## Background
A regional education authority equips secondary schools and university laboratories through a public tender. Pupils and students need a four-thruster tethered underwater vehicle with a two-jaw gripper, to inspect structures and recover small objects in pools, lakes and sheltered coastal water. School technicians will maintain it.

## Goals
- Work at 50 m depth, with dry spaces sealed to IP68 at that depth.
- Travel ahead and astern, rise, dive and turn. Installed thruster rating 800 W in all, on a 12 V supply.
- Run for 30 minutes at an average load of 120 W, and recharge overnight (12 hours) without being opened.
- Send live 1080p video, with a view that tilts at least 50° up and down. Give at least 800 lm of light.
- Take objects up to 60 mm wide, lift 1 kg, open or close within 3 seconds, and keep hold when power fails.
- Float within 2° of level and slightly buoyant in fresh water, with a means of trimming for the sea.

## Constraints
- At most 600 × 330 × 240 mm and 5 kg, gripper included, tether excluded.
- The authority keeps its 50 m tethers. Each has four twisted pairs and mates with an 8-pin underwater bulkhead connector, M10 × 1. Two pairs carry Ethernet; two carry 24 V at no more than 0.6 A.
- Withstand a 200 N pull astern from the tether, 130 N upward at the carrying point, and 50 N forward on each thruster used for travel.
- No cables outside the vehicle except the tether; propeller tips guarded.
- Thrusters must be replaceable with hand tools.
- 120 vehicles a year. Aim for a tender price of €6,000 each, without a separate tooling charge.

---

## What the tether cannot carry

**1. The energy goes aboard.** Four thrusters at 800 W draw 800 / 12 = 67 A. The tether brings 24 × 0.6 = 14 W, so it can only charge. The session needs 120 W × 0.5 h = 60 Wh; a bought 11.1 V, 7.8 Ah lithium-ion pack holds 87 Wh.

**2. The thrusters share the current.** Sizing the main plug, fuse and wiring for 67 A adds mass for a case that pilots rarely use. The controller limits the four to 40 A for 10 seconds and 30 A for longer. Two thrusters can still run at full rating together for those 10 seconds. Lamps, video and gripper have their own 8 A fuse, so the picture outlasts a blown thruster fuse.

## A dry tube in a flooded shell

**3. Pressure and shape are separated.** At 50 m the water presses with 0.5 MPa. Two layouts lose:
- An open frame round a tube is cheap, but leaves the cables outside.
- A sealed, printed outer shell of 115 mm diameter and 2.7 mm wall would carry 0.5 × 57.5 / 2.7 = 11 MPa continuously in resin, and each wing and handle would disturb the stress.

So the shell floods, and only the cabin, gripper barrel and lamps stay dry.

**4. The cabin is a 6061 tube, 90 mm outside and 276 mm long.** Its 2 mm wall is 1.75 mm at the seal seats, where hoop stress is 0.5 × 45 / 1.75 = 13 MPa. Elastic collapse, by 2.6 E (t/D)^2.5 / (L/D), comes near 4.3 MPa, over eight times the load. Each end has two O-rings squeezed by 20%. The tube's mouths are 87.5 mm wide, so the 87.3 mm rings pass the lock holes untouched.

**5. The cabin is fixed at the stern only.** It slides in the bow frame, and its dome ring stays 1.5 mm ahead of the collar, so the shell's length tolerance never loads the dome.

**6. Fifteen foam floats fill the gaps, and two lie on the hull's shoulders.** The fifteen alone would leave 40 g to spare, and a vehicle that came out 150 g heavier than estimated would sink. The shoulder pair holds 188 cm³ and brings about 155 g net. With it the vehicle displaces 4.54 litres against an estimated 4.35 kg. The pair starts 30 mm from the middle, which leaves the fingers room at the handle. It is centred over the weight holes in the skids. Weights there pull up to 155 g in fresh water and 115 g more in the sea: about 310 g of steel, or 16 g at each of twenty holes. The weights themselves aren't in the model yet.

## Four thrusters, three motions

**7. Two push along the hull and two push vertically.** A single vertical thruster amidships would free one for sideways travel, but its 56 mm well would run right through the cabin. The vertical pair therefore stands in the wings, 90 mm each side of centre. The stern pair is 223 mm apart and steers by unequal thrust. Sideways travel is given up.

**8. The motors run flooded.** A dry motor needs a rotating seal against 0.5 MPa. Coated stators and water-lubricated polymer bushes need none. An estimated 20 N of thrust on the smaller running face, 37 mm² of bush flange, is 0.5 MPa. Vents, flutes and ports flush the bearings.

**9. Ducts guard the blade tips with 1 mm clearance.** Stern propellers are 58 mm across and wing propellers 50 mm. Each stern duct plugs into its pylon with a tongue. At 50 N and a 34 mm lever, the tongue's root sees about 1.8 MPa beside its cable slot.

| Axis | Needed | Available |
|---|---|---|
| Propellers | up to 0.18 N m at full thrust, estimated | 0.10 N m rated, 0.18 N m peak; direct drive |
| Camera tilt | 14 g at about 20 mm: 0.003 N m | 0.07 N m rated, 0.2 N m peak |
| Gripper screw | 0.45 N m for 600 N, estimated with friction | 0.57 N m peak; 0.15 N m rated |

## Seeing ahead and down to the jaws

**10. A moulded acrylic dome covers a tilting camera.** The dome is 70 mm across with a 3 mm wall; stress is 0.5 × 33.5 / 6 = 2.8 MPa. A micro servo tilts the camera ±60° in dry air, so the axis needs no seal. Four 250 lm lamps stand outboard of the dome, away from the lens axis.

## A grip that stays shut

**11. A screw drives the jaws.** A geared servo on the jaws would need current to hold. An M6 × 1 screw has a lead angle of 3.4° against a friction angle near 10°, so it locks itself. At 7.5 mm/s the 14.8 mm stroke takes 2.0 seconds.

**12. Force is followed to the tips.** The 600 N rod pull gives 300 × 335 / 17.7 = 5.7 N m at each nearly shut jaw, or 75 N at 76 mm before friction losses. The rod's thinnest neck, 3.8 mm, carries 53 MPa. A ball thrust bearing takes the closing load, so the gearbox doesn't. Buffers take a stall at both ends, and motor current replaces position sensors.

## Making 120 a year without a tooling charge

- **Hull and tail:** printed in tough resin, sanded and painted. Moulds for undercut fins, wings and handle would have to be recovered from 120 vehicles.
- **Collar, frames, ducts, propellers, cradles, lamp and cable covers, gripper clamp:** nylon powder printing; clips, cable ways and hollows need no tools.
- **Tube, end pieces, lamp bodies, nose cones, gripper barrel:** turned 6061, anodised; seal diameters come from the lathe.
- **Jaws, yoke, clevis:** milled 6061. **Shafts, rod, screw:** turned 316 stainless steel. **Drive nut:** phosphor bronze.
- **Dome:** the one moulded piece, in a small single-cavity tool, because the view needs polished faces and an even wall.
- **Skids:** routed polyethylene. **Tray:** laser-cut and bent aluminium. **Power and control boards:** FR4. **Floats:** routed or turned foam, painted on the shoulders.
- **Bought:** motor stators and rotors, controllers, gearmotor, servo, camera, computer, battery, connectors, LEDs, seals and screws.

## Cables inside the shell

Cables run between tube and shell in printed rib seats, and through pylons, wing roots and lamp stalks. Seven plugs meet the rear cap; none fits another's socket. The motor plugs are 15 mm across and pass 15.6 mm ways. The tether's pull goes through the connector's M10 thread and a 10 mm shank into a nut inside the tail.

Five short lengths would lie open without covers. The gripper's cable runs about 30 mm from the hull to its plug; a printed cover on two screws encloses both, from the hull to the barrel's cap. Each motor's cable crosses 11 mm at the stern, or 9 mm in a wing, between the clip at its hub and its duct. The stern hubs' clips reach across. A wing duct is one piece with its hub, and a fixed bridge would shut out the moulded plug, so a small cover is pressed into the duct's cable slot from above. The 5 mm slots that the motor cables are pressed in through face the propellers.

## Assembly and service

1. Glue the shoulder floats on the hull. Fit wing floats, clamp nuts, wing thrusters and curved floats in it.
2. Add wing lamps, skids, both frames and the collar with its lamps.
3. Build tray, battery and boards on the rear cap. Slide on the tube, plug in the camera head and close it.
4. Slide the cabin in from the bow. Fix it with four screws from the stern and mate the hull's plugs.
5. Build the tail with its float, switch, tether anchor and stern thrusters. Mate its plugs and close it with four screws.
6. Clamp the assembled gripper under the bow, mate its plug and screw on the cable's cover, then trim in a tank.

A stern thruster is freed by two pylon screws, a wing thruster by two ear screws. The tail must also come off to reach their plugs, and the cabin must be drawn forward to free a wing thruster's cable from its rib seat. The battery needs the whole cabin out.

## Check against the brief

The model doesn't have the vertical thrusters fore and aft that a level lift calls for below.

- **50 m, IP68:** stresses are low, also in the rear cap's flat 7 mm disc: 1.24 × 0.5 × (35 / 7)² = 16 MPa, or about three times that at its port holes, against a yield of 276 MPa; sealing to be tested.
- **Coastal water:** not shown. The jaws are bare 6061 on 316 pins; a salt-water soak must show whether they need anodising.
- **Motions:** met, without sideways travel or pitch control.
- **800 W at 12 V:** met as installed rating; the current limit allows about 444 W at once for 10 seconds, and 333 W for longer. Full thrust takes the motors' whole peak torque, with no margin; to be tested, with finer-pitched propellers if it falls short.
- **30 minutes at 120 W:** met on capacity, 87 Wh against 60 Wh.
- **Overnight charge:** 7.8 Ah at 1 A is about 8 hours of the 12, plus the final taper. But 12.55 V × 1 A leaves under 2 W of the tether's 14.4 W for losses in cable and charger; the buyer must give the tether's resistance, and the charging current may have to fall; to be tested.
- **1080p and tilt:** met, ±60° against ±50°. The dome ring may enter the picture's edge near the ends; to be tested.
- **Light:** the LEDs give 4 × 250 = 1,000 lm against 800 lm; what glass, bezels and heat leave of it is to be measured.
- **60 mm objects:** the jaws' inner edges open to 68 mm behind the tips and 75 mm at them. The hold at 60 mm, where the jaws still splay outward, is to be tested.
- **1 kg lift:** missed when level. The load tips the bow down, because the low centre of gravity can't balance it. A level lift needs vertical thrusters fore and aft, and so a new hull; before release the buyer must say whether loads may come up bow down instead, with the stern pair running astern, which is to be tested with objects up to 60 mm wide, because splayed jaws that point down can let them slip out.
- **3 seconds, hold without power:** 2.0 seconds by calculation; the screw locks itself.
- **Level and buoyant:** within 1° by calculation, against 2°, at the estimated mass, with 40 g to spare once the weights are in; to be tested. The shoulder floats' lift and the weights against it are centred at the same length, so they cancel. At the declared mass 4.54 litres carry 4.50 kg, again with only 40 g to spare, but no weights are left to trim with. Whether such a vehicle lies level depends on where its extra weight sits, and is to be tested. Neither sum counts the foam's squeeze at 50 m; its grade must be chosen to lose less than 40 cm³ there.
- **Size:** met, 514 × 290 × 207 mm against 600 × 330 × 240 mm.
- **Mass:** met at the declared 4.50 kg, and at about 4.7 kg with all the weights for the sea, against 5 kg.
- **Tether 200 N:** 6 MPa in the anchor's shank. The pull lies below all four tail screws, so the lower two take about 200 × 63 / 47.5 / 2 = 130 N each; connector and printed seats to be tested.
- **Handle 130 N:** three times the vehicle's weight; to be tested.
- **Thruster 50 N:** stress is low in the tongue; struts, screws and pylon to be tested.
- **Tether interface, guarded tips:** met: 8 pins on M10 × 1, two pairs for Ethernet and two for 24 V at 0.6 A; the ducts reach past the blades at both ends.
- **No cables outside:** met with the five covered lengths. The thrust that the covers cost in the ducts is to be measured, together with that of the shoulder floats, which reach 5 mm over the wing wells, about 50 mm above them.
- **Hand tools:** met for the thrusters.
- **€6,000:** not costed; parts and hours must be priced before the tender. Printed shells, standard modules and only one moulded piece serve it.

design.py (build123d, millimetres) builds the pieces and their assembly, and ends with product, the parts list, where each made piece names the folder of its shop programs. Its other words: bodies: what moves as one, the first standing still; joins: how the copies of a body hold; joints: a tree, each at 0 in the pose drawn; holds_by: the pair that keeps a setting, or hand, or load; stops: copies that meet at the end of a range; loops: pins that close a linkage; couples: gears, screws, belts and cables; cables: drawn only; order: each copy with the way it comes from, and how far; show: about six seconds of the product at work; along: threaded on before the wire is fixed; bends: pressed aside as the other moves; yearly: how many are made in a year; spec: the ratings, loads, sizes and flows of such a product; drives: what moves each axis; tools: tool points with their payload; balances: it walks, flies, swims or balances. Part 1 of 4:

FILE: design.py
"""Four-thruster tethered ROV with a two-jaw gripper. x runs from the stern fitting to the bow, the skid soles stand on z = 0."""
import functools
import math

from build123d import *


SIDES = (-1, 1)
PITCH = {2: 0.4, 2.5: 0.45, 3: 0.5, 4: 0.7, 5: 0.8, 6: 1, 8: 1, 10: 1, 12: 1}  # ISO metric, fine from M8 up
CLEARANCE = {2.5: 2.8, 3: 3.4, 4: 4.5}
PILOT = {2.2: 1.75, 2.9: 2.3}  # for thread-forming screws
INSERT_D, INSERT_L = 4, 4  # M3 heat-set insert

# Shell. Heights count from the hull's axis, angles round it from the top.
AXIS_Z = 117
WALL = 2.2
TAIL_SEAM, BOW_SEAM, COLLAR_FRONT = 141, 401.5, 449.5  # the cabin seats at the stern alone: its dome ring floats 1.5 ahead of the collar
COLLAR_NOTCH = (2, 9)  # length and width, on top of the collar's front edge
HULL_R = 57.5
# Sections of tail and hull: x, half height, half width
TAIL_ROWS = [(2, 5, 8), (5.5, 12, 16), (11, 17.2, 23), (19, 22.2, 29.5), (31, 28.2, 37), (50, 35.8, 44.5), (75, 42.3, 50), (107, 48.5, 54), (TAIL_SEAM, 53, 56)]
HULL_ROWS = [TAIL_ROWS[-1], (170, 55.7, 56.9), (200, 57.1, 57.4), *[(x, HULL_R, HULL_R) for x in (230, 260, 290, 320, 348)], (375, 56.8, 56.8), (BOW_SEAM, 55, 55)]
COLLAR_LINE = [(BOW_SEAM, 55), (428, 51.9), (COLLAR_FRONT, 48)]
ROOM_R = 54.8
ROOM_LINE = [(TAIL_SEAM - 1, 50.7), (170, 53.3), (192, ROOM_R), (374, ROOM_R), (BOW_SEAM, 52.8), (430, 49.3), (441, 47.4), (444, 45.2), (COLLAR_FRONT + 1, 45.2)]
# Wing sections: y, trailing edge, leading edge, underside, top, widest line
WING_ROWS = [(24, 156, 388, -45, -6, -26), (44, 162, 383, -52, -12, -33), (60, 170, 377, -57, -17, -38), (75, 180, 373, -59, -21.5, -41), (90, 191, 367, -59.7, -25.5, -43), (103, 201, 352, -59, -29, -44),
             (114, 211, 337, -57, -32, -44), (120.5, 222, 325, -52.5, -36, -44), (123, 234, 312, -48, -40.5, -44), (123.6, 243, 302, -45, -43, -44)]
WING_BLEND = 12
HANDLE = [(186, 45), (366, 45), (275, 90), (177, 90), (188.5, 68), (186, 60)]
HANDLE_WINDOW = [(214, 61, 5), (289.5, 61, 3), (289.5, 67.5, 4), (269, 76, 10), (204, 76, 5)]
HANDLE_T = 16
UPPER_FIN, UPPER_FIN_ANGLE, UPPER_FIN_T = [(63, 20), (140, 34), (78, 91), (37, 83)], 42, 7
LOWER_FIN, LOWER_FIN_ANGLE, LOWER_FIN_T = [(68, 20), (128, 34), (84, 71), (52, 61)], 144, 6
SWITCH_Z, TETHER_Z, BOSS_X, BOSS_D = 41.6, -34.5, 45, 17
TAIL_JOINT, JOINT_LINE = (65.5, -14), (0.5, 0.35)  # x and top of the line round the underside of the tail; width and depth of such a line
BELLY_PAD = (365, 398, 18, -58.5)  # from x, to x, width, underside
VENT_W = 4
TAIL_VENTS = [(118.5, 13, 22)]  # x, length, angle
BELLY_VENTS = [(167, 20, 157), (167, 20, 168), (378, 14, 156), (378, 14, 167)]
DRAIN, DRAIN_D = (116, -28), 5
WING_DRAINS = [(225, 76), (296, 76)]
SEAM_SCREW_X = (134.5, 148)
SEAM_SCREWS = [(28.5, 37.5), (-19, 43)]  # height, and y of the flat on the frame
SEAM_BOSS, SEAM_SEAT = 10, 2
HULL_SCREW_X, HULL_SCREW_R, HULL_SCREW_ANGLES = 395, 54.6, (0, 40, 180, -40)
COLLAR_SCREW_X, COLLAR_SCREW_R, COLLAR_SCREW_ANGLES = 408, 53.7, (0, 180)
FRAME_R, FRAME_SEAT_R, BOW_FRAME_X, BOW_FRAME_L, BOW_TONGUE = 50.8, 47.5, 389, 16, (12, 24)
STERN_FRAME_X, STERN_FRAME_R, STERN_LUG_X, STERN_FRAME_SPAN = 144, 49.8, 129.5, 121  # open below, where the cables pass
CABLE_RIBS, CABLE_RIB_T, CABLE_RIB_R, CABLE_SEAT_R = (182, 292), 3, 46.5, 50.5
CABLE_SEATS = {"wing lamp": 128, "wing motor": 146, "collar lamp": 168}
# With its floats and cables it weighs 4350 g and displaces 4540 cm3. Weights in the holes of the skids pull 155 g in fresh water, where it then floats within 1 degree of level, and 115 g more in the sea.
FLOAT_X, FLOAT_L, FLOAT_STEP, FLOAT_ROWS, FLOAT_T, FLOAT_SPAN = 192, 45, 45.5, 4, 9.5, 120
CAP_FLOAT_X, CAP_FLOAT_R, CAP_FLOAT_T = 160, 52.3, 7
TAIL_FLOAT, TAIL_FLOAT_Z = [(11, 13.4), (31, 25.2), (50, 34.8), (72, 42.3), (90, 42.3)], (-23.4, 28.7)  # x and radius; flats
PLUG_CHANNEL = (16, 3.5)  # across the tail float's face, where the stern motors' plugs come in
SHOULDER_X, SHOULDER_L, SHOULDER_R, SHOULDER_SPAN, SHOULDER_BEVEL = 262, 160, 74, (32, 65.5), (14, 12)  # middle, length, outer radius, angles from the top; length and depth of the sloped ends
FORE_FLOAT_X, FORE_FLOAT = (302, 337), [(52.5, -19.6), (105, -36.3), (105, -51.4), (79, -54.3), (41, -43.8)]  # y and height
AFT_FLOAT_X, AFT_FLOAT = (203, 220), [(52.5, -19.6), (88, -31.9), (97.5, -36.4), (97.5, -50.5), (74, -52.6), (44, -44.4)]
WING_FLOAT_SLOPE, WING_RIB_T, GLUE_GAP, LIMBER = 15.5, 1.6, 0.1, (86, -54.5)

# Skids, in their own plane: x, and height up the plate
SKID_T, SKID_ANGLE, SKID_SOLE_R, SKID_H, SKID_EDGE = 6, 148, 136.6, 78.9, 1
SKID = [(143, 0, 7), (390, 0, 7), (390, 31, 20), (354, SKID_H, 15), (174, SKID_H, 15), (143, 35, 20)]
SKID_SILL, SKID_LINTEL = 19, 59
SKID_WINDOWS = [[(152, SKID_SILL, 6), (198.5, SKID_SILL, 8), (198.5, SKID_LINTEL, 8), (178, SKID_LINTEL, 8)],
                [(216, SKID_SILL, 8), (309, SKID_SILL, 8), (309, SKID_LINTEL, 8), (216, SKID_LINTEL, 8)],
                [(326, SKID_SILL, 8), (373, SKID_SILL, 6), (345, SKID_LINTEL, 8), (326, SKID_LINTEL, 8)]]
BALLAST_HOLES = [(262 + s * d, 12.5) for s in SIDES for d in (35, 65, 80, 110)] + [(156, 39), (370, 39)]
SKID_SCREWS = [(x, SKID_H - 7) for x in (200, 242, 284, 340)]
RIB_T, RIB_X, RIB_H = 6, (190, 348), 12.5

# Pressure cabin
TUBE_OD, TUBE_ID, TUBE_X, TUBE_L = 90, 86, 164, 276
SEAT_D, SEAT_L, PLUG_D, PLUG_L = 86.5, 21, 86.4, 19
MOUTH_D, MOUTH_L, RAMP_L = 87.5, 8, 1.6  # the O-rings pass the lock holes untouched
SEAL_D, SEAL_CORD, SEAL_W, SEAL_AT = 83.3, 2, 2.7, (11.9, 15.9)  # O-rings squeezed by 20 %
LOCK_AT, LOCK_ANGLES, LOCK_HOLE_D, LOCK_SEAT_D, LOCK_SEAT_W, LOCK_TAP_L = 4.5, (90, 220, 320), 4.6, 84.8, 5, 4.7  # uneven, so each end fits one way only
PRY_D, PRY_W, PRY_DEEP = 40, 5, 3  # notches for a screwdriver at the tube's ends
FLANGE_L, FLANGE_BORE, FLANGE_ROOM_D, FLANGE_LIP, RIM_SCREW = 12, 64, 70, 3, (37.5, -8.5)
DOME_X = TUBE_X + TUBE_L + FLANGE_L
DOME_R, DOME_WALL, DOME_RIM_D, DOME_RIM_T = 35, 3, 77, 3
DOME_GATE_FLAT = DOME_RIM_D / 2 - 0.8  # a flat on the rim keeps the gate's stub clear of the ring
DOME_SEAL_D, DOME_SEAL_W, DOME_SEAL_DEEP = 68, 2.8, 1.5
RING_D, RING_T, RING_SKIRT, RING_SCREW_R, RING_SCREWS, RING_SINK = 95, 6, 1, 41.5, 6, 0.2
CAP_L, CAP_SPIGOT_D, CAP_SPIGOT_L, CAP_DISC, CAP_ROOM_D = 9, 74, 2, 7, 70
CAP_SCREW_R, CAP_SCREW_ANGLES = 40.5, (-100, -25, 25, 100)  # uneven, so the cabin goes in upright only
CAP_FACE = TUBE_X - CAP_L - CAP_SPIGOT_L
PORT_THREAD, PORT_PLUG_D, PORT_HEAD, PORT_MATED, PORT_INSIDE = 8, 10, 10, 32, 8  # M8 plugs, across their coupling nuts
MOTOR_THREAD, MOTOR_PLUG_D, MOTOR_MATED, PLUG_NUT = 12, 15, 36, (15, 26)  # M12 plugs likewise, and where the nuts stand
MOTOR_WAY_D = MOTOR_PLUG_D + 0.6  # passes a motor's plug
PORT_RING, PORT_INNER_RING = 28.5, 16  # seven plugs with 15 between them for the fingers; the two low fittings lie under their nuts
SIDE_PORTS = {"stern motor": 58, "wing motor": 122}  # one on each side
SINGLE_PORTS = {"link": (PORT_RING, 0), "gripper": (0, 0), "lamps": (PORT_RING, 180), "relief": (PORT_INNER_RING, -90), "depth": (PORT_INNER_RING, 90)}

# Electronics
TRAY_X, TRAY_END, TRAY_W, TRAY_T, TRAY_Z, TRAY_CORNER, TRAY_BEND = TUBE_X + PLUG_L, 404, 76, 2, -9, 3, 2
TRAY_FOOT_R, FOOT_SCREW_R, FOOT_SCREW_ANGLES = 42.5, 38.5, (130, 180, 230)  # the foot leads the tray's heat into the rear cap
TRAY_WINDOW_X, TRAY_WINDOW = 227, (11, 22)  # passes the battery's plugs
PACK_X, PACK, PACK_PLAY, PAD_X, PAD, PAD_SQUEEZE = 200, (200, 57, 20), 0.5, 236, (150, 30, 2), 0.15
PACK_TOP = TRAY_Z - PAD[2] * (1 - PAD_SQUEEZE)
CRADLE_R, CRADLE_WALL, CRADLE_L, CRADLE_SCREW = 42.7, 3, 17, (11, 33.4)
HOOP_X, HOOP_W, SHELF, SHELF_Z, COMPASS, COMPASS_X = (401.5, 406), 3, (418, 18, 2.5), 37.5, (14, 14, 4), 410
STANDOFF_H, BOARD_T, STANDOFF_D = 6, 1.6, {2.5: 4.2, 3: 4.2}
BOARD_Z, BOARD_CORNER, BOARD_HOLE_D = TRAY_Z + STANDOFF_H, 3, 3.2
ESC, ESC_X, ESC_Y = (28, 14, 6), 205, (-22.5, -7.5, 7.5, 22.5)
POWER_X, POWER_BOARD, POWER_HOLES = 276, (80, 66), (72, 58)
CONTROL_X, CONTROL_BOARD, CONTROL_HOLES = 341, (48, 66), (40, 58)
COMPUTER_X, COMPUTER, COMPUTER_HOLES, SPACER_H = 386, (30, 65), (23, 58), 10  # Raspberry Pi Zero pattern
PH_WAYS = (2, 3, 4, 5, 12)
PLUG_SIZES = {"XT60 plug": (15.5, 8, 22), "XT30 plug": (10.2, 5.2, 17), **{f"PH{n} plug": (2 * n + 2, 4.5, 8) for n in PH_WAYS}}  # socket and plug mated
PLUG_PINS = {"XT60 plug": (7.2, 4.5), "XT30 plug": (5, 1.8)}  # pitch and hole
FUSE_AT, FUSE_PITCH, FUSE_SLOT = (3, 16), 9.3, (6, 2)  # an ATO fuse's blades
POWER_PLUGS = {"J1": ("XT60 plug", 26.5, 10, 90), **{f"J{2 + k}": ("XT30 plug", -33, y, 0) for k, y in enumerate((-21, -7, 7, 21))},
               "J6": ("PH4 plug", 36, -19.5, 90), "J8": ("PH2 plug", -23, 29.7, 0), "J9": ("XT30 plug", 25, -28.5, 0), "J10": ("PH12 plug", 36, 0, 90),
               "J11": ("PH2 plug", -23, -29.5, 0), "J12": ("PH3 plug", -1, -29.5, 0)}
CONTROL_PLUGS = {"J1": ("PH12 plug", -10, 0, 90), **{f"J{2 + k}": ("PH2 plug", -20, y, 90) for k, y in enumerate((-20.5, -13, 13, 20.5))},
                 "J6": ("PH3 plug", 20, -17, 90), "J7": ("PH5 plug", 20, 0, 90), "J8": ("PH4 plug", 20, 17, 90), "J9": ("PH4 plug", 8, 26, 0)}

# Camera, about its tilt axis
TILT_X, TILT = 441, 60
SERVO, SERVO_NOSE, SERVO_FOOT, SERVO_TAB_Y, SERVO_TAB_T, SERVO_HOLES = (22.8, 22.5, 12.2), 6, -14, 2, 2.5, 28  # MG90S
SERVO_MID = SERVO_NOSE - SERVO[0] / 2
SPLINE_D, SPLINE_Y = 4.8, (12.5, 16)
BAR_X, BAR_T, BAR_H, BRACKET_R = -31, 5, 18, 11.3
SERVO_PLUG, SERVO_PLUG_Y = (8, 4.5, 16), -24
DRIVE_ARM_Y, IDLE_ARM_Y, PIVOT_ARM_Y, STUB_D, STUB_L = (13, 18), (-21, -18), (-26.3, -21.3), 4.5, 3.3
CAMERA_PLATE_X, CAMERA_X, CAMERA_W, CAMERA_HOLES, LENS_D, LENS_X = 12, 15.5, 32, 28, 13, 31.5

# Thrusters, along their own axis from the base of the nose cone
STERN_AT, WING_AT = (114, 111.5, 5.5), (261, 90, -27)
STERN_POD_D, STERN_NOSE, STERN_POD_END, SPINNER_SEAM_Z = 31, 24.5, 65, 35
WING_POD_D, WING_NOSE, WING_POD_END = 27, 14, 40
HUB_L, HEX_AF, HEX_Z, NOSE_THREAD, NOSE_THREAD_L, NOSE_HOLE_L = 9.5, 17, (4, 7), 12, 6.2, 11.3
# Water runs through each motor's bearings: by a vent in the nose's tip, two flutes in the carrier's thread, a cross hole between the bushes, and two ports in the hub.
NOSE_VENT_D, FLUTE_W, FLUTE_R, FLUSH_D, FLUSH_Z, FLUSH_PORT_W, FLUSH_ANGLE = 2, 2, 5, 1.5, 3, 2.5, 50
NOSE_LAND = 3  # a straight rim for the chuck
CARRIER_Z, CARRIER_D, CARRIER_BORE, STATOR_Z = (-4.5, 26.5), 8, 5.5, (10.5, 26)
SHAFT_D, SHAFT_Z, CLIP_Z, BUSH_FLANGE = 4, (-10.8, 33.5), 31.55, (9.5, 0.75)
THRUST_COLLAR_L, END_FLOAT, SHAFT_NECK = 5, 0.1, (3.2, 2.6)
THRUST_COLLAR_Z = CARRIER_Z[0] - BUSH_FLANGE[1] - END_FLOAT - THRUST_COLLAR_L / 2
STATOR_D, ROTOR_D, ROTOR_Z, ROTOR_SCREW_R = 19, 24, (11.3, 31.5), 7
LEAD_R, LEAD_Z, LEAD_OUT_W, LEAD_CLIP = 12.5, 5, 8, (11, 3.5)  # the stator's potted lead-out; width of the hub's clip for its cable, and how far it stands out
PROP_Z, PROP_WALL, BLADES, BLADE_Z, BLADE_T, TIP_GAP = 11, 3, 3, 20.5, 1.5, 1
BLADE_CHORDS, STERN_PITCH, WING_PITCH = (11, 16, 14), 31, 36  # 2 kgf at 7500 rpm, within the motors' 0.18 N m
STERN_STRUT_Z, WING_STRUT_Z = -7.5, -5  # the struts sweep forward to the nose
STERN_DUCT_Z, STERN_DUCT_OD, STERN_DUCT_ID, STRUT_T, FOOT_Z, FOOT_D, FOOT_R = (2.7, 43.6), 67, 60, 2.6, 7.5, 6, 30.5
TONGUE_Z, TONGUE_T, TONGUE_L, PYLON_Y, PYLON_SCREW_Z = (2.7, 32), 12.2, 13, 77.5, (13, 26)
PYLON_CABLE_Z, PYLON_WAY_Z, PYLON_WALL, INSERT_SINK = 6, sum(PYLON_SCREW_Z) / 2, 3.7, 0.4
PYLON_ROWS = [(35, 62, 126, -10, 21, STERN_AT[2]), (56, 73, 118, -6, 17, STERN_AT[2]), (PYLON_Y, 78, 114, -4.3, 15.3, STERN_AT[2])]
WELL_D, WING_DUCT_ID, WING_DUCT_END, WING_DUCT_TOP, WING_SLOPE, WING_LEAD_ANGLE = 56, 52, 29.5, -1.2, 14.5, 30
EAR_R, EAR_D, EAR_T = 33.5, 9, 5
MOTOR_CABLE_D, PHASE_LEAD_D, CABLE_SLOT_W = 6.3, 2.2, 6.7  # three cores of 1 mm2 in a polyurethane sheath

# Lamps, along their own axis from the front face
LAMP_X, LAMP_R, LAMP_ANGLE, WING_LAMP_AT = 427.5, 71, 38, (374, 76, -38.5)
LAMP_D, LAMP_L, LAMP_RECESS_D, APERTURE_D, BEZEL_T, GLASS_D, GLASS_T = 23, 23, 20.4, 16.5, 2, 18, 2
LED_D, LED_T, LED_POCKET, LED_LEAD_D, LED_LEAD_Y, LEAD_HOLE_D = 16, 2, 2.5, 2.5, 6.5, 3
LED_FLOOR = -BEZEL_T - GLASS_T - LED_POCKET
POTTING_D, SIDE_WELL_END, SIDE_JACKET_END, REAR_WELL_END, REAR_JACKET_END = 6, 8, 6, -9.5, -11  # the resin grips 10 of an upper lamp's jacket and 12 of a wing lamp's
STALK_Z, STALK_D, LAMP_SET_Y = -16.5, 12, -7.5
STALK_SOCKET, STALK_PLAY, STALK_PIN_END, STALK_BORE, SET_POCKET = (8, 9.5, 2.5), 0.1, 4, 3.4, (3.2, 1.2)  # width, length and corner of the socket; pockets for the set screws
SET_TIP = STALK_SOCKET[0] / 2 - STALK_PLAY - SET_POCKET[1]
HOUSING_R, HOUSING_L, HOUSING_BASE, HOUSING_LIP = 13.8, 31, 14.6, 5
SLEEVE_D, SLEEVE_L, LAMP_SCREW_SEAT, LAMP_SCREW_Y = 26.5, 30, 14.7, -6.5
LAMP_SPOT_D, LAMP_SPOT_X = 4, 7.8  # the spot face that a wing lamp's screw hole is drilled from
SLEEVE_NOTCH = [(-31, 0, 3), (-15, 7.5, 20), (-6, 9, 0)]  # half of the point in which a sleeve comes out of the wing: along, across, corner radius
LAMP_CABLE_D, LAMP_SLOT_W = 3, 3.6

# Tail fittings
KNOB_D, KNOB_L, KNOB_HOLE_L, SWITCH_D, SWITCH_L, SWITCH_SHAFT = 16.5, 15.2, 11.5, 12, 20, (6, 11)
KNOB_GAP, KNOB_SCREW_AT, SHAFT_FLAT, SWITCH_FLAT, SWITCH_WAY_D, TETHER_LEAD_D = 0.4, 6, 2.5, 5.3, 9.2, 4
ANCHOR_L, ANCHOR_AF, CONNECTOR_THREAD, CONNECTOR_L, FITTING_TAP_L = 14, 15, 10, 8, 10
ANCHOR_SHANK, ANCHOR_BORE, ANCHOR_THREAD_L, ANCHOR_NUT, ANCHOR_NUT_X, ANCHOR_BOSS_W = (10, 54), 6, 10, (16, 5), 92, 24

# Gripper. Its pieces are drawn along their own axis.
GRIP_Z, NOSE_X = 39, 415
BARREL_OD, BARREL_ID, BARREL_L, BARREL_SEAT, BARREL_PLUG, BARREL_PLUG_L = 36, 31, 156, 31.5, 31.4, 15
BARREL_LOCK_AT, BARREL_SEAL_AT, BARREL_SEAL_D, SMALL_CORD, SMALL_SEAL_W = 4, (8.7, 12.1), 29.1, 1.5, 2
BARREL_MOUTH_D, BARREL_MOUTH_L, BARREL_RAMP_L = 32.3, 6, 1.2  # the O-rings pass the lock holes untouched
NOSE_L, NOSE_PILOT, SKIRT_D, SKIRT_BORE, NOSE_DEPTH, END_CAP_L, END_CAP_DISC = 10, (12, 2), 28, 23, 17, 4, 11
BARREL_X = NOSE_X - NOSE_L - BARREL_L
ROD_D, ROD_PLAY, ROD_SEAL_AT, ROD_SEAL_D, ROD_TIP, ROD_TAIL = 8, 0.05, (3, 8), 10.4, (5, 6.5), (6, 7)
STROKE_OPEN, STROKE_SHUT, LEAD_D = 7, 7.8, 6
SHUT_SQUEEZE = 1.5  # the buffers meet the nut as the jaws' tips cross, and at 400 N/mm have taken all 600 N at the stroke's end; the clevis is then 1.5 off the yoke
OPEN_BUFFER, SHUT_BUFFER, BUFFER_STEM, CLIP_WASHER = (22, 3), (5, 6), (3, 3), (11, 1)  # diameter and length
NUT_X = NOSE_X - NOSE_DEPTH - OPEN_BUFFER[1] - STROKE_OPEN
NUT_D, NUT_L, NUT_FLANGE, GUIDE_R, GUIDE_D, GUIDE_L, GUIDE_GRIP = 13, 29.5, (22.4, 4), 8.5, 3, 35, 9
MOUNT_X = NUT_X - NUT_L - STROKE_SHUT + SHUT_SQUEEZE - SHUT_BUFFER[1]
MOUNT_L, MOUNT_SPIGOT, MOUNT_WALL, MOUNT_SCREW_AT, MOUNT_SCREW_ANGLES = 25, 12, 4, 7.5, (45, 225)
THRUST_D, THRUST_T, COUPLING_D, COUPLING_L, COUPLING_HOLE_L, LEAD_L, SET_SCREW_AT = 12, 4.5, 11, 13, 10, 25.5, 8.5
ACCESS_D, ACCESS_ANGLE = CLEARANCE[3], 45  # the way through the motor mount to the coupling's set screw
GEARMOTOR_D, GEARMOTOR_L, GEARMOTOR_SHAFT, GEARMOTOR_SCREW_R = 25, 50, (4, 12.5), 8.5
PIVOT_X, PIVOT_Y, PIN_X, PIN_D, PIN_HEAD, PIN_TAIL = 438, 17.7, 449, 5, (7.5, 1.2), 2
JAW_T, JAW_GAP, FORK_H, YOKE_T, YOKE_ARM, YOKE_THROAT, YOKE_SCREW = 12, 12.3, 19, 5, 10.6, 13.5, (7, 5.5)
YOKE_H, YOKE_CORNER = 24, 2.5
CLEVIS_X, CLEVIS_W, CLEVIS_SOLID, CLEVIS_EDGE = 429.3, 10, 6.5, 1.5
JAW_BACK = [(-3, 6.3), (34, 19), (72, 10)]
JAW_TIP, JAW_BITE = (76, 2.2), [(61, 2.2), (40, 0.3), (17.5, -7.5)]
JAW_WINDOW = [(16.5, 4.5, 5.3), (41, 10, 3.4)]
TOOTH_D, TEETH, LUG_R, LUG_SLOT, LUG_RELIEF = 3, 12, 5.3, (17.8, 25.4), (10.5, -15.5, 13.7)
TONGUE_STEP, JAW_TONGUE_T, JAW_FORK_GAP, FORK_CUT = [(45, -1), (64, 18.5)], 3.6, 4.8, (78, -8, 31.5)
CLAMP_X, CLAMP_L, CLAMP_W, CLAMP_SCREWS, CLAMP_SLIT, STRAP_T, STRAP_SEAT, NUT_SEAT, NUT_ROOF = 315, 28, 53, (16, 44), 2, 3, 6.5, -49.5, -44.8
GRIP_SLOT = (197, 20, PORT_PLUG_D + 1)  # x, length, width of the way for the gripper's cable and plug
GRIP_COVER_X, GRIP_COVER_W, GRIP_COVER_WALL = (185, BARREL_X - END_CAP_L - 0.3), 17.6, 1.8
COVER_STRAP, COVER_SCREW = (9, 3, 22), (225, 18.5)  # width, thickness and half span; x, and angle from the keel

X, Y, Z = Vector(1, 0, 0), Vector(0, 1, 0), Vector(0, 0, 1)
UP, DOWN = (Align.CENTER, Align.CENTER, Align.MIN), (Align.CENTER, Align.CENTER, Align.MAX)


# ---------------------------------------------------------------- places and features

def place(at, axis, across=None):
    return Location(Plane(Vector(at), x_dir=across, z_dir=axis))


def polar(x, r, angle):
    return Vector(x, r * math.sin(math.radians(angle)), r * math.cos(math.radians(angle)))


def radial(x, r, angle):
    """On the hull, z pointing outward."""
    return place(polar(x, r, angle), polar(0, 1, angle), X)


def around(r, z, angle):
    """On a turned piece, z pointing outward."""
    return Rot(0, 0, angle) * place((r, 0, z), X, Z)


def corners(pattern):
    return [(a * pattern[0] / 2, b * pattern[1] / 2) for a in SIDES for b in SIDES]


def profile(*points):
    """Half section of a turned piece from (r, z) or (r, z, chamfer)."""
    with BuildSketch(Plane.XZ) as section:
        Polygon(*[p[:2] for p in points], align=None)
        for p in points:
            if len(p) > 2:
                chamfer(section.vertices().sort_by_distance((p[0], p[1], 0))[0], p[2])
    return section.sketch


def outline(points, radius=0):
    """A polygon from (x, y) or (x, y, corner radius)."""
    with BuildSketch() as shape:
        Polygon(*[p[:2] for p in points], align=None)
        for p in points:
            if r := (p[2] if len(p) > 2 else radius):
                fillet(shape.vertices().sort_by_distance((p[0], p[1], 0))[0], r)
    return shape.sketch


def rod(d, a, b):
    return Solid.make_cylinder(d / 2, (Vector(b) - Vector(a)).length, Plane(Vector(a), z_dir=Vector(b) - Vector(a)))


def block(xs, ys, zs):
    (x0, x1), (y0, y1), (z0, z1) = sorted(xs), sorted(ys), sorted(zs)
    return Solid.make_box(x1 - x0, y1 - y0, z1 - z0, Plane((x0, y0, z0)))


def groove(d0, d1, z, width):
    return rod(d1, (0, 0, z - width / 2), (0, 0, z + width / 2)) - rod(d0, (0, 0, z - width), (0, 0, z + width))


def revolved(*points):
    with BuildPart() as body:
        revolve(profile(*points), Axis.Z)
    return body.part


def drilled(d, depth, above=1):
    return revolved((0, above), (d / 2, above), (d / 2, -depth), (0, -depth - 0.3 * d))


def tapped(d, depth):
    """A blind tapped hole, drilled two pitches deeper."""
    core, end = (d - PITCH[d]) / 2, depth + 2 * PITCH[d]
    return revolved((0, 1), (d / 2, 1), (d / 2, -depth), (core, -depth), (core, -end), (0, -end - 0.6 * core))


def countersunk(d, depth, above=1):
    """The seat of an ISO 10642 head whose top lies at z = 0."""
    head, hole = 1.12 * d, CLEARANCE[d] / 2
    rim = [(0, above), (head + 0.3, above), (head + 0.3, 0.3)] if above > 0.3 else [(0, above), (head + above, above)]
    return revolved(*rim, (hole, hole - head), (hole, -depth), (0, -depth))


def counterbored(head_d, hole_d, depth, above):
    return revolved((0, above), (head_d / 2, above), (head_d / 2, 0), (hole_d / 2, 0), (hole_d / 2, -depth), (0, -depth))


def insert_hole(depth):
    return counterbored(INSERT_D, 3.3, depth - INSERT_L, INSERT_L + 1).moved(Pos(0, 0, -INSERT_L))


def cut(tool, *places):
    add([at * tool for at in places] if places else tool, mode=Mode.SUBTRACT)


HULL = Pos(0, 0, AXIS_Z)
FLIP = Rot(180, 0, 0)
SKID_AT = [place(polar(0, SKID_SOLE_R, s * SKID_ANGLE), X.cross(polar(0, -1, s * SKID_ANGLE)), X) for s in SIDES]
SKID_INBOARD = [1 if (at * Pos(0, 0, 1)).position.Z < at.position.Z else -1 for at in SKID_AT]
SKID_SCREW_AT = [at * place((x, v, way * (SKID_T / 2 + RIB_T)), Z * way) for at, way in zip(SKID_AT, SKID_INBOARD) for x, v in SKID_SCREWS]
STERN = [place((STERN_AT[0], s * STERN_AT[1], STERN_AT[2]), -X, Y * s) for s in SIDES]
WING = [place((WING_AT[0], s * WING_AT[1], WING_AT[2]), -Z, Y * s) for s in SIDES]
MOTOR_AT = STERN + [at * Rot(0, 0, s * WING_LEAD_ANGLE) for at, s in zip(WING, SIDES)]
EARS = [Pos(0, s * EAR_R, WING_DUCT_END - EAR_T / 2) for s in SIDES]
FEET = [around(FOOT_R + 1.4, FOOT_Z, a) for a in (0, 120, 240)]
PYLON_INSERTS = [place((STERN_AT[0] - z, s * (PYLON_Y - TONGUE_L / 2), STERN_AT[2] + TONGUE_T / 2 - INSERT_SINK), Z) for s in SIDES for z in PYLON_SCREW_Z]
PYLON_SCREW_AT = [at * Pos(0, 0, INSERT_SINK + PYLON_WALL) for at in PYLON_INSERTS]
SWITCH_AT = place((BOSS_X, 0, SWITCH_Z), -X, -Y)
UPPER_LAMPS = [place(polar(LAMP_X, LAMP_R, s * LAMP_ANGLE), X, polar(0, 1, s * LAMP_ANGLE + 90)) for s in SIDES]
WING_LAMPS = [place((WING_LAMP_AT[0], s * WING_LAMP_AT[1], WING_LAMP_AT[2]), X, Z * -s) for s in SIDES]
LAMP_SCREW_AT = [at * place((s * LAMP_SCREW_SEAT, LAMP_SCREW_Y, STALK_Z), X * s) for at, s in zip(WING_LAMPS, SIDES)]
COVER_SCREW_AT = [radial(COVER_SCREW[0], HULL_R + COVER_STRAP[1] - 0.5, 180 - s * COVER_SCREW[1]) for s in SIDES]
BOW_SCREWS = [(HULL_SCREW_X, HULL_SCREW_R, a) for a in HULL_SCREW_ANGLES] + [(COLLAR_SCREW_X, COLLAR_SCREW_R, a) for a in COLLAR_SCREW_ANGLES]
RING_HOLES = [Rot(0, 0, 90 + 360 * k / RING_SCREWS) * Pos(RING_SCREW_R, 0) for k in range(RING_SCREWS)]
CLAMP_HOLES = [(CLAMP_X + x, y) for x, y in corners(CLAMP_SCREWS)]
CLAMP_NUTS = [Pos(x, y, NUT_SEAT) * Rot(0, 0, -math.copysign(90, y)) for x, y in CLAMP_HOLES]
PORTS = {**{(name, s): polar(CAP_FACE, PORT_RING, s * angle) for name, angle in SIDE_PORTS.items() for s in SIDES}, **{(name, 0): polar(CAP_FACE, *at) for name, at in SINGLE_PORTS.items()}}
MOTOR_PORTS, SMALL_PORTS = [[at for (name, _), at in PORTS.items() if ("motor" in name) == big] for big in (True, False)]
CAP_SCREWS = [polar(STERN_FRAME_X, CAP_SCREW_R, a) for a in CAP_SCREW_ANGLES]
FOOT_SCREWS = [polar(TRAY_X + TRAY_T, FOOT_SCREW_R, a) for a in FOOT_SCREW_ANGLES]


def seam_flats(x):
    return [place((x, s * y, z), Y * s) for s in SIDES for z, y in SEAM_SCREWS]


# ---------------------------------------------------------------- shell

def spindle(line, x0, x1, smooth=False, seam=180):
    """The length x0 to x1 of a body of revolution about the hull's axis."""
    with BuildPart() as body:
        with BuildSketch(Plane.XZ.rotated((seam, 0, 0))):
            with BuildLine():
                (Spline if smooth else Polyline)(*line)
                Polyline(line[-1], (line[-1][0], 0), (line[0][0], 0), line[0])
            make_face()
            with Locations((x0, 0)):
                Rectangle(x1 - x0, 200, align=(Align.MIN, Align.CENTER), mode=Mode.INTERSECT)
        revolve(axis=Axis.X)
    return body.part


def fuselage(rows, first, spans):
    """A loft along x through evenly spaced elliptic sections; each starts at the first of its sixteen points."""
    line, turns = Edge.make_spline(rows), [math.pi * k / 8 for k in range(first, first + 16)]
    sections = [line @ (k / spans) for k in range(spans + 1)]
    return Solid.make_loft([Wire([Edge.make_spline([(x, wide * math.sin(t), high * math.cos(t)) for t in turns], periodic=True, parameters=list(range(17)))]) for x, high, wide in sections])


def foil(rows, fullness):
    """A wing or pylon, lofted through rounded sections along y."""
    wires = []
    for y, x0, x1, z0, z1, mid in rows:
        points = []
        for k in range(4, 20):
            c, s = -math.cos(math.pi * k / 8), -math.sin(math.pi * k / 8)
            r = (abs(c) ** fullness + abs(s) ** fullness) ** (-1 / fullness)
            points.append(((x0 + x1 + r * c * (x1 - x0)) / 2, y, mid + r * s * (z1 - mid if s > 0 else mid - z0)))
        wires.append(Wire([Edge.make_spline(points, periodic=True, parameters=list(range(17)))]))
    return Solid.make_loft(wires)


def both(body):
    return [body, body.mirror(Plane.XZ)]


def handle():
    with BuildPart() as bar:
        extrude(Plane.XZ * outline([(*p, r) for p, r in zip(HANDLE, (0, 0, 25, 6, 10, 10))]), HANDLE_T / 2, both=True)
        fillet([e for e in bar.edges() if abs(e.center().Y) > HANDLE_T / 2 - 1 and e.center().Z > HANDLE[0][1] + 1], 5)
    return bar.part


def fin(points, thickness, angle):
    with BuildPart() as blade:
        extrude(Plane.XZ * outline([(*p, r) for p, r in zip(points, (0, 0, 12, 4))]), thickness / 2, both=True)
        fillet([e for e in blade.edges() if abs(e.center().Y) > thickness / 2 - 0.1 and e.center().Z > points[0][1] + 0.5], thickness / 2 - 0.6)
    return blade.part.rotate(Axis.X, angle)


def slot(length, width, depth):
    with BuildPart() as opening:
        with BuildSketch():
            SlotOverall(length, width)
        extrude(amount=depth)
    return opening.part


def seam_bosses(x0, x1):
    return [block((x0, x1), (s * (y + 0.1), s * 60), (z - SEAM_BOSS / 2, z + SEAM_BOSS / 2)) for s in SIDES for z, y in SEAM_SCREWS]


def frame_land(x0, x1):
    return rod(130, (x0, 0, 0), (x1, 0, 0)) - rod(2 * FRAME_R + 0.3, (x0 - 1, 0, 0), (x1 + 1, 0, 0))


def ears(grow, z0, z1):
    """The wing duct's two fixing ears, as one bar across it."""
    return slot(2 * EAR_R + EAR_D + 2 * grow, EAR_D + 2 * grow, z1 - z0).moved(Pos(0, 0, z0) * Rot(0, 0, 90))


def sector(r0, r1, x0, x1, a0, a1):
    """Part of a ring about the hull's axis, from angle a0 round to a1."""
    with BuildPart() as ring:
        revolve(Plane.XZ.rotated((-a0, 0, 0)) * outline([(x0, r0), (x1, r0), (x1, r1), (x0, r1)]), Axis((0, 0, 0), -X), a1 - a0)
    return ring.part


def cable_seat(d, r, x0, x1, angle):
    """A keyhole, open toward the axis, that a cable is pressed into."""
    return (rod(d + 0.3, (x0, 0, r), (x1, 0, r)) + block((x0, x1), (-0.4 * d, 0.4 * d), (r - 8, r))).rotate(Axis.X, -angle)


def cable_rib(x):
    """Keeps the cables in the belly clear of the cabin as it slides in."""
    with BuildPart() as rib:
        add(sector(CABLE_RIB_R, ROOM_R + 0.6, x, x + CABLE_RIB_T, FLOAT_SPAN + 3, 357 - FLOAT_SPAN))
        for name, angle in CABLE_SEATS.items():
            if name != "wing motor" or x < WING_AT[0]:
                cut([cable_seat(MOTOR_CABLE_D if name == "wing motor" else LAMP_CABLE_D, CABLE_SEAT_R, x - 1, x + CABLE_RIB_T + 1, s * angle) for s in SIDES])
        if x < GRIP_SLOT[0]:
            cut(cable_seat(LAMP_CABLE_D, CABLE_SEAT_R, x - 1, x + CABLE_RIB_T + 1, 180))
    return rib.part


def wing_ribs():
    """The end walls of the wing floats' pockets, each with a limber hole."""
    faces = [(x + s * GLUE_GAP, x + s * (GLUE_GAP + WING_RIB_T)) for ends in (FORE_FLOAT_X, AFT_FLOAT_X) for x, s in zip(ends, SIDES)]
    return [block(xs, (s * ROOM_R, s * 130), (-70, 0)) - rod(VENT_W, (0, s * LIMBER[0], LIMBER[1]), (BOW_SEAM, s * LIMBER[0], LIMBER[1])) for xs in faces for s in SIDES]


def sleeve_notch():
    """Opens the wing over a lamp's sleeve as far as its skin would be thinner than 0.8."""
    with BuildPart() as notch:
        extrude(outline(SLEEVE_NOTCH + [(x, -y, r) for x, y, r in SLEEVE_NOTCH[:0:-1]]), SLEEVE_D, dir=Z)
    return notch.part


def hull_room():
    """The flooded space of hull and wings, less the wells, sockets, ribs and bosses that stand in it."""
    rows = [(y, x0 + 1.4 * WALL, x1 - 1.4 * WALL, z0 + WALL, z1 - WALL, mid) for y, x0, x1, z0, z1, mid in WING_ROWS[:-3]]
    with BuildPart() as room:
        add(spindle(ROOM_LINE, TAIL_SEAM - 1, BOW_SEAM + 1, seam=0))
        add(both(foil(rows, 3.6)))
        cut(rod(WELL_D + 2 * WALL, (0, 0, -30), (0, 0, 50)), *WING)
        cut(ears(2, WING_DUCT_END - EAR_T - 10, 50), *WING)
        cut(rod(SLEEVE_D + 2 * WALL, (0, 0, -SLEEVE_L - WALL), (0, 0, 5)), *WING_LAMPS)
        cut(rod(10, (0, 0, -8), (0, 0, 10)), *LAMP_SCREW_AT)
        cut(wing_ribs())
        cut(sector(CAP_FLOAT_R, 60, CAP_FLOAT_X - 1, FLOAT_X - GLUE_GAP, -FLOAT_SPAN - 0.5, FLOAT_SPAN + 0.5))
        cut([cable_rib(x) for x in CABLE_RIBS])
        cut(block((SKID[4][0] - 6, SKID[3][0] + 6), (SKID_H - 10, SKID_H + 4), (-SKID_T / 2 - WALL, SKID_T / 2 + WALL)), *SKID_AT)
        cut(seam_bosses(TAIL_SEAM - 2, TUBE_X - CAP_L - 1))
        cut(frame_land(BOW_FRAME_X - 3, BOW_SEAM + 2))
        cut(block((BOW_FRAME_X - 3, BOW_FRAME_X), (-6, 6), (-60, -FRAME_R + 3)))
        cut([rod(12, (x, y, -70), (x, y, NUT_ROOF)) for x, y in CLAMP_HOLES])
        cut(rod(6.5, (0, 0, 0), (0, 0, -11)), *COVER_SCREW_AT)
    return room.part


@functools.cache
def make_hull():
    with BuildPart() as hull:
        add(fuselage(HULL_ROWS, 8, 10))
        for wing in both(foil(WING_ROWS, 3.6)):
            add(wing)
            fillet(hull.edges(Select.NEW), WING_BLEND)
        add(handle())
        fillet(hull.edges(Select.NEW), 4)
        extrude(Plane.XZ * outline(HANDLE_WINDOW), HANDLE_T, both=True, mode=Mode.SUBTRACT)
        fillet(hull.edges(Select.NEW), 2)
        with BuildSketch(Plane.XY.offset(BELLY_PAD[3])):
            with Locations((sum(BELLY_PAD[:2]) / 2, 0)):
                RectangleRounded(BELLY_PAD[1] - BELLY_PAD[0], BELLY_PAD[2], 3)
        extrude(amount=6, taper=-8)
        for at, way in zip(SKID_AT, SKID_INBOARD):
            add(at * block(RIB_X, (SKID_H - RIB_H, SKID_H + 2.5), (way * (SKID_T / 2 - 1), way * (SKID_T / 2 + RIB_T))))
            cut(block((SKID[4][0] - 8, SKID[3][0] + 8), (SKID_H - 20, SKID_H), (way * SKID_T / 2, -way * (SKID_T / 2 + 0.3))), at)
        cut(hull_room())
        cut(rod(CLEARANCE[3], (0, 0, 1), (0, 0, -RIB_T - 1)), *SKID_SCREW_AT)
        # thruster wells, with seats for the ducts' ears, a window for each motor's plug, and a slot that its cable rises in
        cut(rod(WELL_D, (0, 0, -30), (0, 0, 50)), *WING)
        cut(ears(0.2, WING_DUCT_END - EAR_T, 50), *WING)
        cut(rod(PILOT[2.9] + 0.1, (0, 0, 0), (0, 0, -11)), *[at * ear for at in WING for ear in EARS])
        cut(rod(MOTOR_WAY_D, (-20, 0, LEAD_Z), (-WELL_D / 2 - 5, 0, LEAD_Z)), *MOTOR_AT[2:])
        cut(block((-20, -WELL_D / 2 - MOTOR_CABLE_D - 1), (-CABLE_SLOT_W / 2, CABLE_SLOT_W / 2), (LEAD_Z, 40)), *MOTOR_AT[2:])
        # lamp sockets, slotted behind for the cables
        cut(rod(SLEEVE_D + 0.3, (0, 0, -SLEEVE_L), (0, 0, 15)), *WING_LAMPS)
        cut(sleeve_notch(), *[place(at.position, polar(0, 1, s * WING_FLOAT_SLOPE), X) for at, s in zip(WING_LAMPS, SIDES)])
        cut(lamp_slot(-SLEEVE_D / 2 - WALL - 1, -SLEEVE_L + 1, -SLEEVE_L - WALL - 1), *WING_LAMPS)
        cut(counterbored(6, CLEARANCE[3], 8, 12), *LAMP_SCREW_AT)
        # frame screws, gripper nuts, flooding slots
        cut(counterbored(6, CLEARANCE[3], SEAM_SEAT + 1, 12), *[at * Pos(0, 0, SEAM_SEAT) for at in seam_flats(SEAM_SCREW_X[1])])
        cut(countersunk(3, 6, 5), *[radial(*screw) for screw in BOW_SCREWS[:len(HULL_SCREW_ANGLES)]])
        cut([rod(CLEARANCE[4], (x, y, -60), (x, y, NUT_ROOF)) for x, y in CLAMP_HOLES])
        cut(hexagon(7.2, 0, 3.4) + block((0, 7), (-3.6, 3.6), (0, 3.4)), *CLAMP_NUTS)  # roofed slots, open toward the keel
        for x, length, angle in BELLY_VENTS:
            cut(slot(length, VENT_W, 10), *[radial(x, 50, s * angle) for s in SIDES])
        cut([rod(VENT_W, (x, s * y, -65), (x, s * y, -50)) for x, y in WING_DRAINS for s in SIDES])
        cut(slot(*GRIP_SLOT[1:], 10), radial(GRIP_SLOT[0], 50, 180))
        cut(rod(PILOT[2.9] + 0.1, (0, 0, 0), (0, 0, -10)), *COVER_SCREW_AT)
    return hull.part


def tongue(grow, start, length):
    """The round-edged tongue of a stern duct, from start inboard."""
    return place((start, 0, sum(TONGUE_Z) / 2), -X, Z) * slot(TONGUE_Z[1] - TONGUE_Z[0] + 2 * grow, TONGUE_T + 2 * grow, length)


def switch_body(grow=0, proud=0):
    """Round, with a flat that keeps it from turning."""
    return rod(SWITCH_D + 2 * grow, (0, 0, -SWITCH_L), (0, 0, proud)) - block((-SWITCH_D, SWITCH_D), (SWITCH_FLAT + grow, SWITCH_D), (-SWITCH_L - 1, 2))


def tail_room():
    with BuildPart() as room:
        rows = [(x, high - WALL * (1 + 4 / x), wide - WALL * (1 + 7 / x)) for x, high, wide in TAIL_ROWS[2:]]
        add(fuselage([*rows[:-1], (TAIL_SEAM + 1, *rows[-1][1:])], 3, 15))
        cut(rod(BOSS_D - 0.5, (BOSS_X - 3, 0, SWITCH_Z), (BOSS_X + SWITCH_L + 3, 0, SWITCH_Z)))
        cut(block((BOSS_X, ANCHOR_NUT_X + ANCHOR_NUT[1]), (-ANCHOR_BOSS_W / 2, ANCHOR_BOSS_W / 2), (-60, TAIL_FLOAT_Z[0] - GLUE_GAP)))
        cut(rod(BOSS_D + 0.6 + 2 * WALL, (0, 0, TETHER_Z), (BOSS_X + WALL, 0, TETHER_Z)))
        cut(seam_bosses(STERN_LUG_X - 1, TAIL_SEAM + 2))
    return room.part

@functools.cache
def make_tail():
    with BuildPart() as tail:
        add(fuselage(TAIL_ROWS, 3, 15))
        fins = [fin(points, t, s * angle) for points, t, angle in ((UPPER_FIN, UPPER_FIN_T, UPPER_FIN_ANGLE), (LOWER_FIN, LOWER_FIN_T, LOWER_FIN_ANGLE)) for s in SIDES]
        for body, blend in [(body, 4) for body in fins] + [(body, 8) for body in both(foil(PYLON_ROWS, 3))]:
            add(body)
            fillet(tail.edges(Select.NEW), blend)
        add([rod(BOSS_D, (BOSS_X, 0, SWITCH_Z), (125, 0, SWITCH_Z)), rod(BOSS_D, (BOSS_X, 0, TETHER_Z), (100, 0, TETHER_Z))])
        cut([rod(BOSS_D + 0.6, (BOSS_X - 20, 0, z), (BOSS_X, 0, z)) for z in (SWITCH_Z, TETHER_Z)])
        skin = offset(section(section_by=Plane.YZ.offset(TAIL_JOINT[0]), mode=Mode.PRIVATE), -JOINT_LINE[1], mode=Mode.PRIVATE)
        line = block((TAIL_JOINT[0] - JOINT_LINE[0] / 2, TAIL_JOINT[0] + JOINT_LINE[0] / 2), (-80, 80), (-80, TAIL_JOINT[1]))
        cut(line - extrude(skin, 1, both=True, mode=Mode.PRIVATE))
        cut(tail_room())
        cut(switch_body(GLUE_GAP, 1), SWITCH_AT)
        cut(rod(SWITCH_WAY_D, (BOSS_X, 0, SWITCH_Z), (110, 0, SWITCH_Z)))
        cut(rod(ANCHOR_SHANK[0] + 0.2, (BOSS_X - 1, 0, TETHER_Z), (ANCHOR_NUT_X + 1, 0, TETHER_Z)))
        cut(hexagon(ANCHOR_NUT[0] + 0.3, 0, ANCHOR_NUT[1] + 6), place((ANCHOR_NUT_X, 0, TETHER_Z), X, Y))
        # pylon sockets for the ducts' tongues; each motor's plug passes between the screws, and its cable then lies in a slot ahead of them
        inboard = PYLON_Y - STERN_AT[1]
        cut(tongue(0.15, inboard + 1, TONGUE_L + 1.5), *STERN)
        cut(rod(MOTOR_WAY_D, (inboard + 1, 0, PYLON_WAY_Z), (-80, 0, PYLON_WAY_Z)), *STERN)
        cut(place((inboard - TONGUE_L, 0, (PYLON_CABLE_Z + PYLON_WAY_Z) / 2), -X, Z) * slot(PYLON_WAY_Z - PYLON_CABLE_Z + CABLE_SLOT_W, CABLE_SLOT_W, 30), *STERN)
        cut(countersunk(3, PYLON_WALL + 1, 3), *PYLON_SCREW_AT)
        cut(counterbored(6, CLEARANCE[3], SEAM_SEAT + 1, 12), *[at * Pos(0, 0, SEAM_SEAT) for at in seam_flats(SEAM_SCREW_X[0])])
        cut(rod(DRAIN_D, (DRAIN[0], -60, DRAIN[1]), (DRAIN[0], 60, DRAIN[1])))
        for x, length, angle in TAIL_VENTS:
            cut(block((-length / 2, length / 2), (-VENT_W / 2, VENT_W / 2), (0, 12)), *[radial(x, 42, s * angle) for s in SIDES])
    return tail.part


def stalk_plan(grow=0):
    """Section of an upper lamp's socket, or of what goes into it."""
    width, length, corner = STALK_SOCKET
    return outline([(a * (width / 2 + grow), b * (length / 2 + grow)) for a, b in ((-1, -1), (1, -1), (1, 1), (-1, 1))], corner + grow)


@functools.cache
def make_collar():
    stalks = [radial(LAMP_X + STALK_Z, 0, s * LAMP_ANGLE) for s in SIDES]
    base, top = LAMP_R - HOUSING_BASE, LAMP_R - STALK_PIN_END - 0.2
    with BuildPart() as collar:
        add(spindle(COLLAR_LINE, BOW_SEAM - 1, COLLAR_FRONT + 1, smooth=True))
        for at in stalks:
            add(at * rod(STALK_D, (0, 0, 45), (0, 0, base)))
            fillet(collar.edges(Select.NEW), 2)
        with BuildPart(mode=Mode.PRIVATE) as pin:  # flat-sided, with a pocket for each set screw
            extrude(Pos(0, 0, base - 1) * Rot(0, 0, 90) * stalk_plan(-STALK_PLAY), top - base + 1)
            chamfer(pin.faces().sort_by(Axis.Z)[-1].edges(), 0.5)
            cut([rod(SET_POCKET[0], (0, s * SET_TIP, LAMP_R + LAMP_SET_Y), (0, s * STALK_D, LAMP_R + LAMP_SET_Y)) for s in SIDES])
        add([at * pin.part for at in stalks])
        cut(spindle(ROOM_LINE, BOW_SEAM - 1, COLLAR_FRONT + 1) - frame_land(BOW_SEAM - 2, BOW_FRAME_X + BOW_TONGUE[1] + 1))
        cut(revolved((0, 48), (5.5, 48), (5.5, 50.5), (3, 53.3), (STALK_BORE / 2, base), (STALK_BORE / 2, top + 1), (0, top + 1)), *stalks)
        cut(block((COLLAR_FRONT - COLLAR_NOTCH[0], COLLAR_FRONT + 1), (-COLLAR_NOTCH[1] / 2, COLLAR_NOTCH[1] / 2), (0, HULL_R)))
        cut(countersunk(3, 6, 3), *[radial(*screw) for screw in BOW_SCREWS[len(HULL_SCREW_ANGLES):]])
    return collar.part


def make_bow_frame():
    with BuildPart() as frame:
        revolve(profile((TUBE_OD / 2 + 0.25, 0, 0.5), (FRAME_R, 0, 0.5), (FRAME_R, BOW_FRAME_L, 0.5), (TUBE_OD / 2 + 0.25, BOW_FRAME_L, 1)), Axis.Z)
        add(revolved((TUBE_OD / 2 + 0.25, 5), (FRAME_R, 5), (FRAME_R, BOW_TONGUE[1], 0.5), (TUBE_OD / 2 + 0.25, BOW_TONGUE[1], 1)) & block((-BOW_TONGUE[0] / 2, BOW_TONGUE[0] / 2), (-60, 60), (0, 30)))
        cut(insert_hole(7), *[around(FRAME_R, x - BOW_FRAME_X, 90 - angle) for x, _, angle in BOW_SCREWS])
        for s in SIDES:
            cut(cable_seat(LAMP_CABLE_D, FRAME_SEAT_R, -1, BOW_FRAME_L + 1, s * CABLE_SEATS["collar lamp"]), place((0, 0, 0), X, Y).inverse())
    return frame.part


def make_stern_frame():
    front = TUBE_X - CAP_L
    with BuildPart() as frame:
        add(place((0, 0, 0), X, Y) * revolved((CAP_SPIGOT_D / 2 + 0.15, STERN_FRAME_X), (STERN_FRAME_R, STERN_FRAME_X), (STERN_FRAME_R, front, 0.5), (CAP_SPIGOT_D / 2 + 0.15, front, 0.5)))
        for s in SIDES:
            for z, y in SEAM_SCREWS:
                add(block((STERN_LUG_X, STERN_FRAME_X + 3), (s * (y - 7.5), s * y), (z - 4, z + 4)))
                cut(block((STERN_LUG_X, front), (s * y, s * 60), (z - SEAM_BOSS / 2 - 0.3, z + SEAM_BOSS / 2 + 0.3)))
        cut(insert_hole(6), *[at for x in SEAM_SCREW_X for at in seam_flats(x)])
        cut([rod(CLEARANCE[3], at, at + X * 20) for at in CAP_SCREWS])
        cut(sector(30, 60, STERN_FRAME_X - 1, front + 1, STERN_FRAME_SPAN, 360 - STERN_FRAME_SPAN))
    return frame.part


def make_skid():
    with BuildPart() as skid:
        with BuildSketch():
            add(outline(SKID))
            for window in SKID_WINDOWS:
                add(outline(window), mode=Mode.SUBTRACT)
        extrude(amount=SKID_T / 2, both=True)
        fillet([e for face in skid.faces().filter_by(Axis.Z) for e in face.edges()], SKID_EDGE)
        with Locations(BALLAST_HOLES):
            Hole(CLEARANCE[3] / 2)
        with Locations(SKID_SCREWS):
            Hole(3 / 2)
    return skid.part


def arc_plan(r, thickness, span):
    """Section of a float that lies between tube and hull, about +y."""
    with BuildSketch() as plan:
        with BuildLine():
            outer, inner = [CenterArc((0, 0), radius, 90 - span / 2, span) for radius in (r, r - thickness)]
            for end in (0, 1):
                Line(outer @ end, inner @ end)
        make_face()
    return plan.sketch


HULL_FLOAT, CAP_FLOAT = (FLOAT_L, ROOM_R, FLOAT_T, FLOAT_SPAN), (FLOAT_X - CAP_FLOAT_X, CAP_FLOAT_R, CAP_FLOAT_T, FLOAT_SPAN)


def curved_float(length, *arc):
    with BuildPart() as foam:
        extrude(arc_plan(*arc), length, dir=Z)
    return foam.part


def make_hull_float():  # closed-cell foam
    return curved_float(*HULL_FLOAT)


def make_cap_float():  # closed-cell foam
    return curved_float(*CAP_FLOAT)


def make_tail_float():  # closed-cell foam
    with BuildPart() as foam:
        add(spindle(TAIL_FLOAT, 0, TAIL_SEAM))
        add(block((0, TAIL_SEAM), (-60, 60), TAIL_FLOAT_Z), mode=Mode.INTERSECT)
        cut(block((TAIL_FLOAT[-1][0] - PLUG_CHANNEL[1], TAIL_SEAM), (-60, 60), [STERN_AT[2] + s * PLUG_CHANNEL[0] / 2 for s in SIDES]))
    return foam.part


def wedge(points, ends):
    with BuildPart() as foam:
        extrude(outline(points), (ends[1] - ends[0]) / 2, both=True)
    return foam.part


def make_wing_float():  # closed-cell foam
    return wedge(FORE_FLOAT, FORE_FLOAT_X)


def make_aft_wing_float():  # closed-cell foam
    return wedge(AFT_FLOAT, AFT_FLOAT_X)


def make_shoulder_float():  # closed-cell foam, painted
    half, low, (along, deep), (a0, a1) = SHOULDER_L / 2, HULL_R + GLUE_GAP, SHOULDER_BEVEL, SHOULDER_SPAN
    with BuildPart() as foam:
        revolve(Plane.XZ.rotated((-a0, 0, 0)) * outline([(-half, low), (half, low), (half, SHOULDER_R - deep), (half - along, SHOULDER_R), (along - half, SHOULDER_R), (-half, SHOULDER_R - deep)]), Axis((0, 0, 0), -X), a1 - a0)
    return foam.part


# ---------------------------------------------------------------- pressure cabin

def sealing_tube(od, bore, length, mouth_d, mouth_l, ramp_l, seat_d, seat_l):
    """Each end has a wide mouth for the lock holes, a ramp, and the O-rings' seat."""
    end = [(mouth_d / 2 + 0.2, 0), (mouth_d / 2, 0.6), (mouth_d / 2, mouth_l), (seat_d / 2, mouth_l + ramp_l), (seat_d / 2, seat_l), (bore / 2, seat_l + 1)]
    return profile((od / 2, 0), (od / 2, length), *[(r, length - z) for r, z in end], *end[::-1])


def make_tube():
    with BuildPart() as tube:
        revolve(sealing_tube(TUBE_OD, TUBE_ID, TUBE_L, MOUTH_D, MOUTH_L, RAMP_L, SEAT_D, SEAT_L), Axis.Z)
        cut(rod(LOCK_HOLE_D, (0, 0, 1), (0, 0, -4)), *[around(TUBE_OD / 2, z, a) for z in (LOCK_AT, TUBE_L - LOCK_AT) for a in LOCK_ANGLES])
    return tube.part


def cabin_plug(way):
    """Contour of a plug from its shoulder inward: pilot, groove that seats the lock screws' heads, sealing length."""
    pilot, z0, z1 = MOUTH_D / 2 - 0.05, LOCK_AT - LOCK_SEAT_W / 2, LOCK_AT + LOCK_SEAT_W / 2
    return [(r, way * z, *more) for r, z, *more in ((TUBE_OD / 2, 0), (pilot, 0), (pilot, z0), (LOCK_SEAT_D / 2, z0), (LOCK_SEAT_D / 2, z1), (PLUG_D / 2, z1), (PLUG_D / 2, PLUG_L, 0.8))]


PRY_AT = [(s * (TUBE_OD / 2 - PRY_DEEP + PRY_D / 2), 0) for s in SIDES]


def pry_notches():
    return [rod(PRY_D, (*at, -PRY_W / 2), (*at, PRY_W / 2)) for at in PRY_AT]
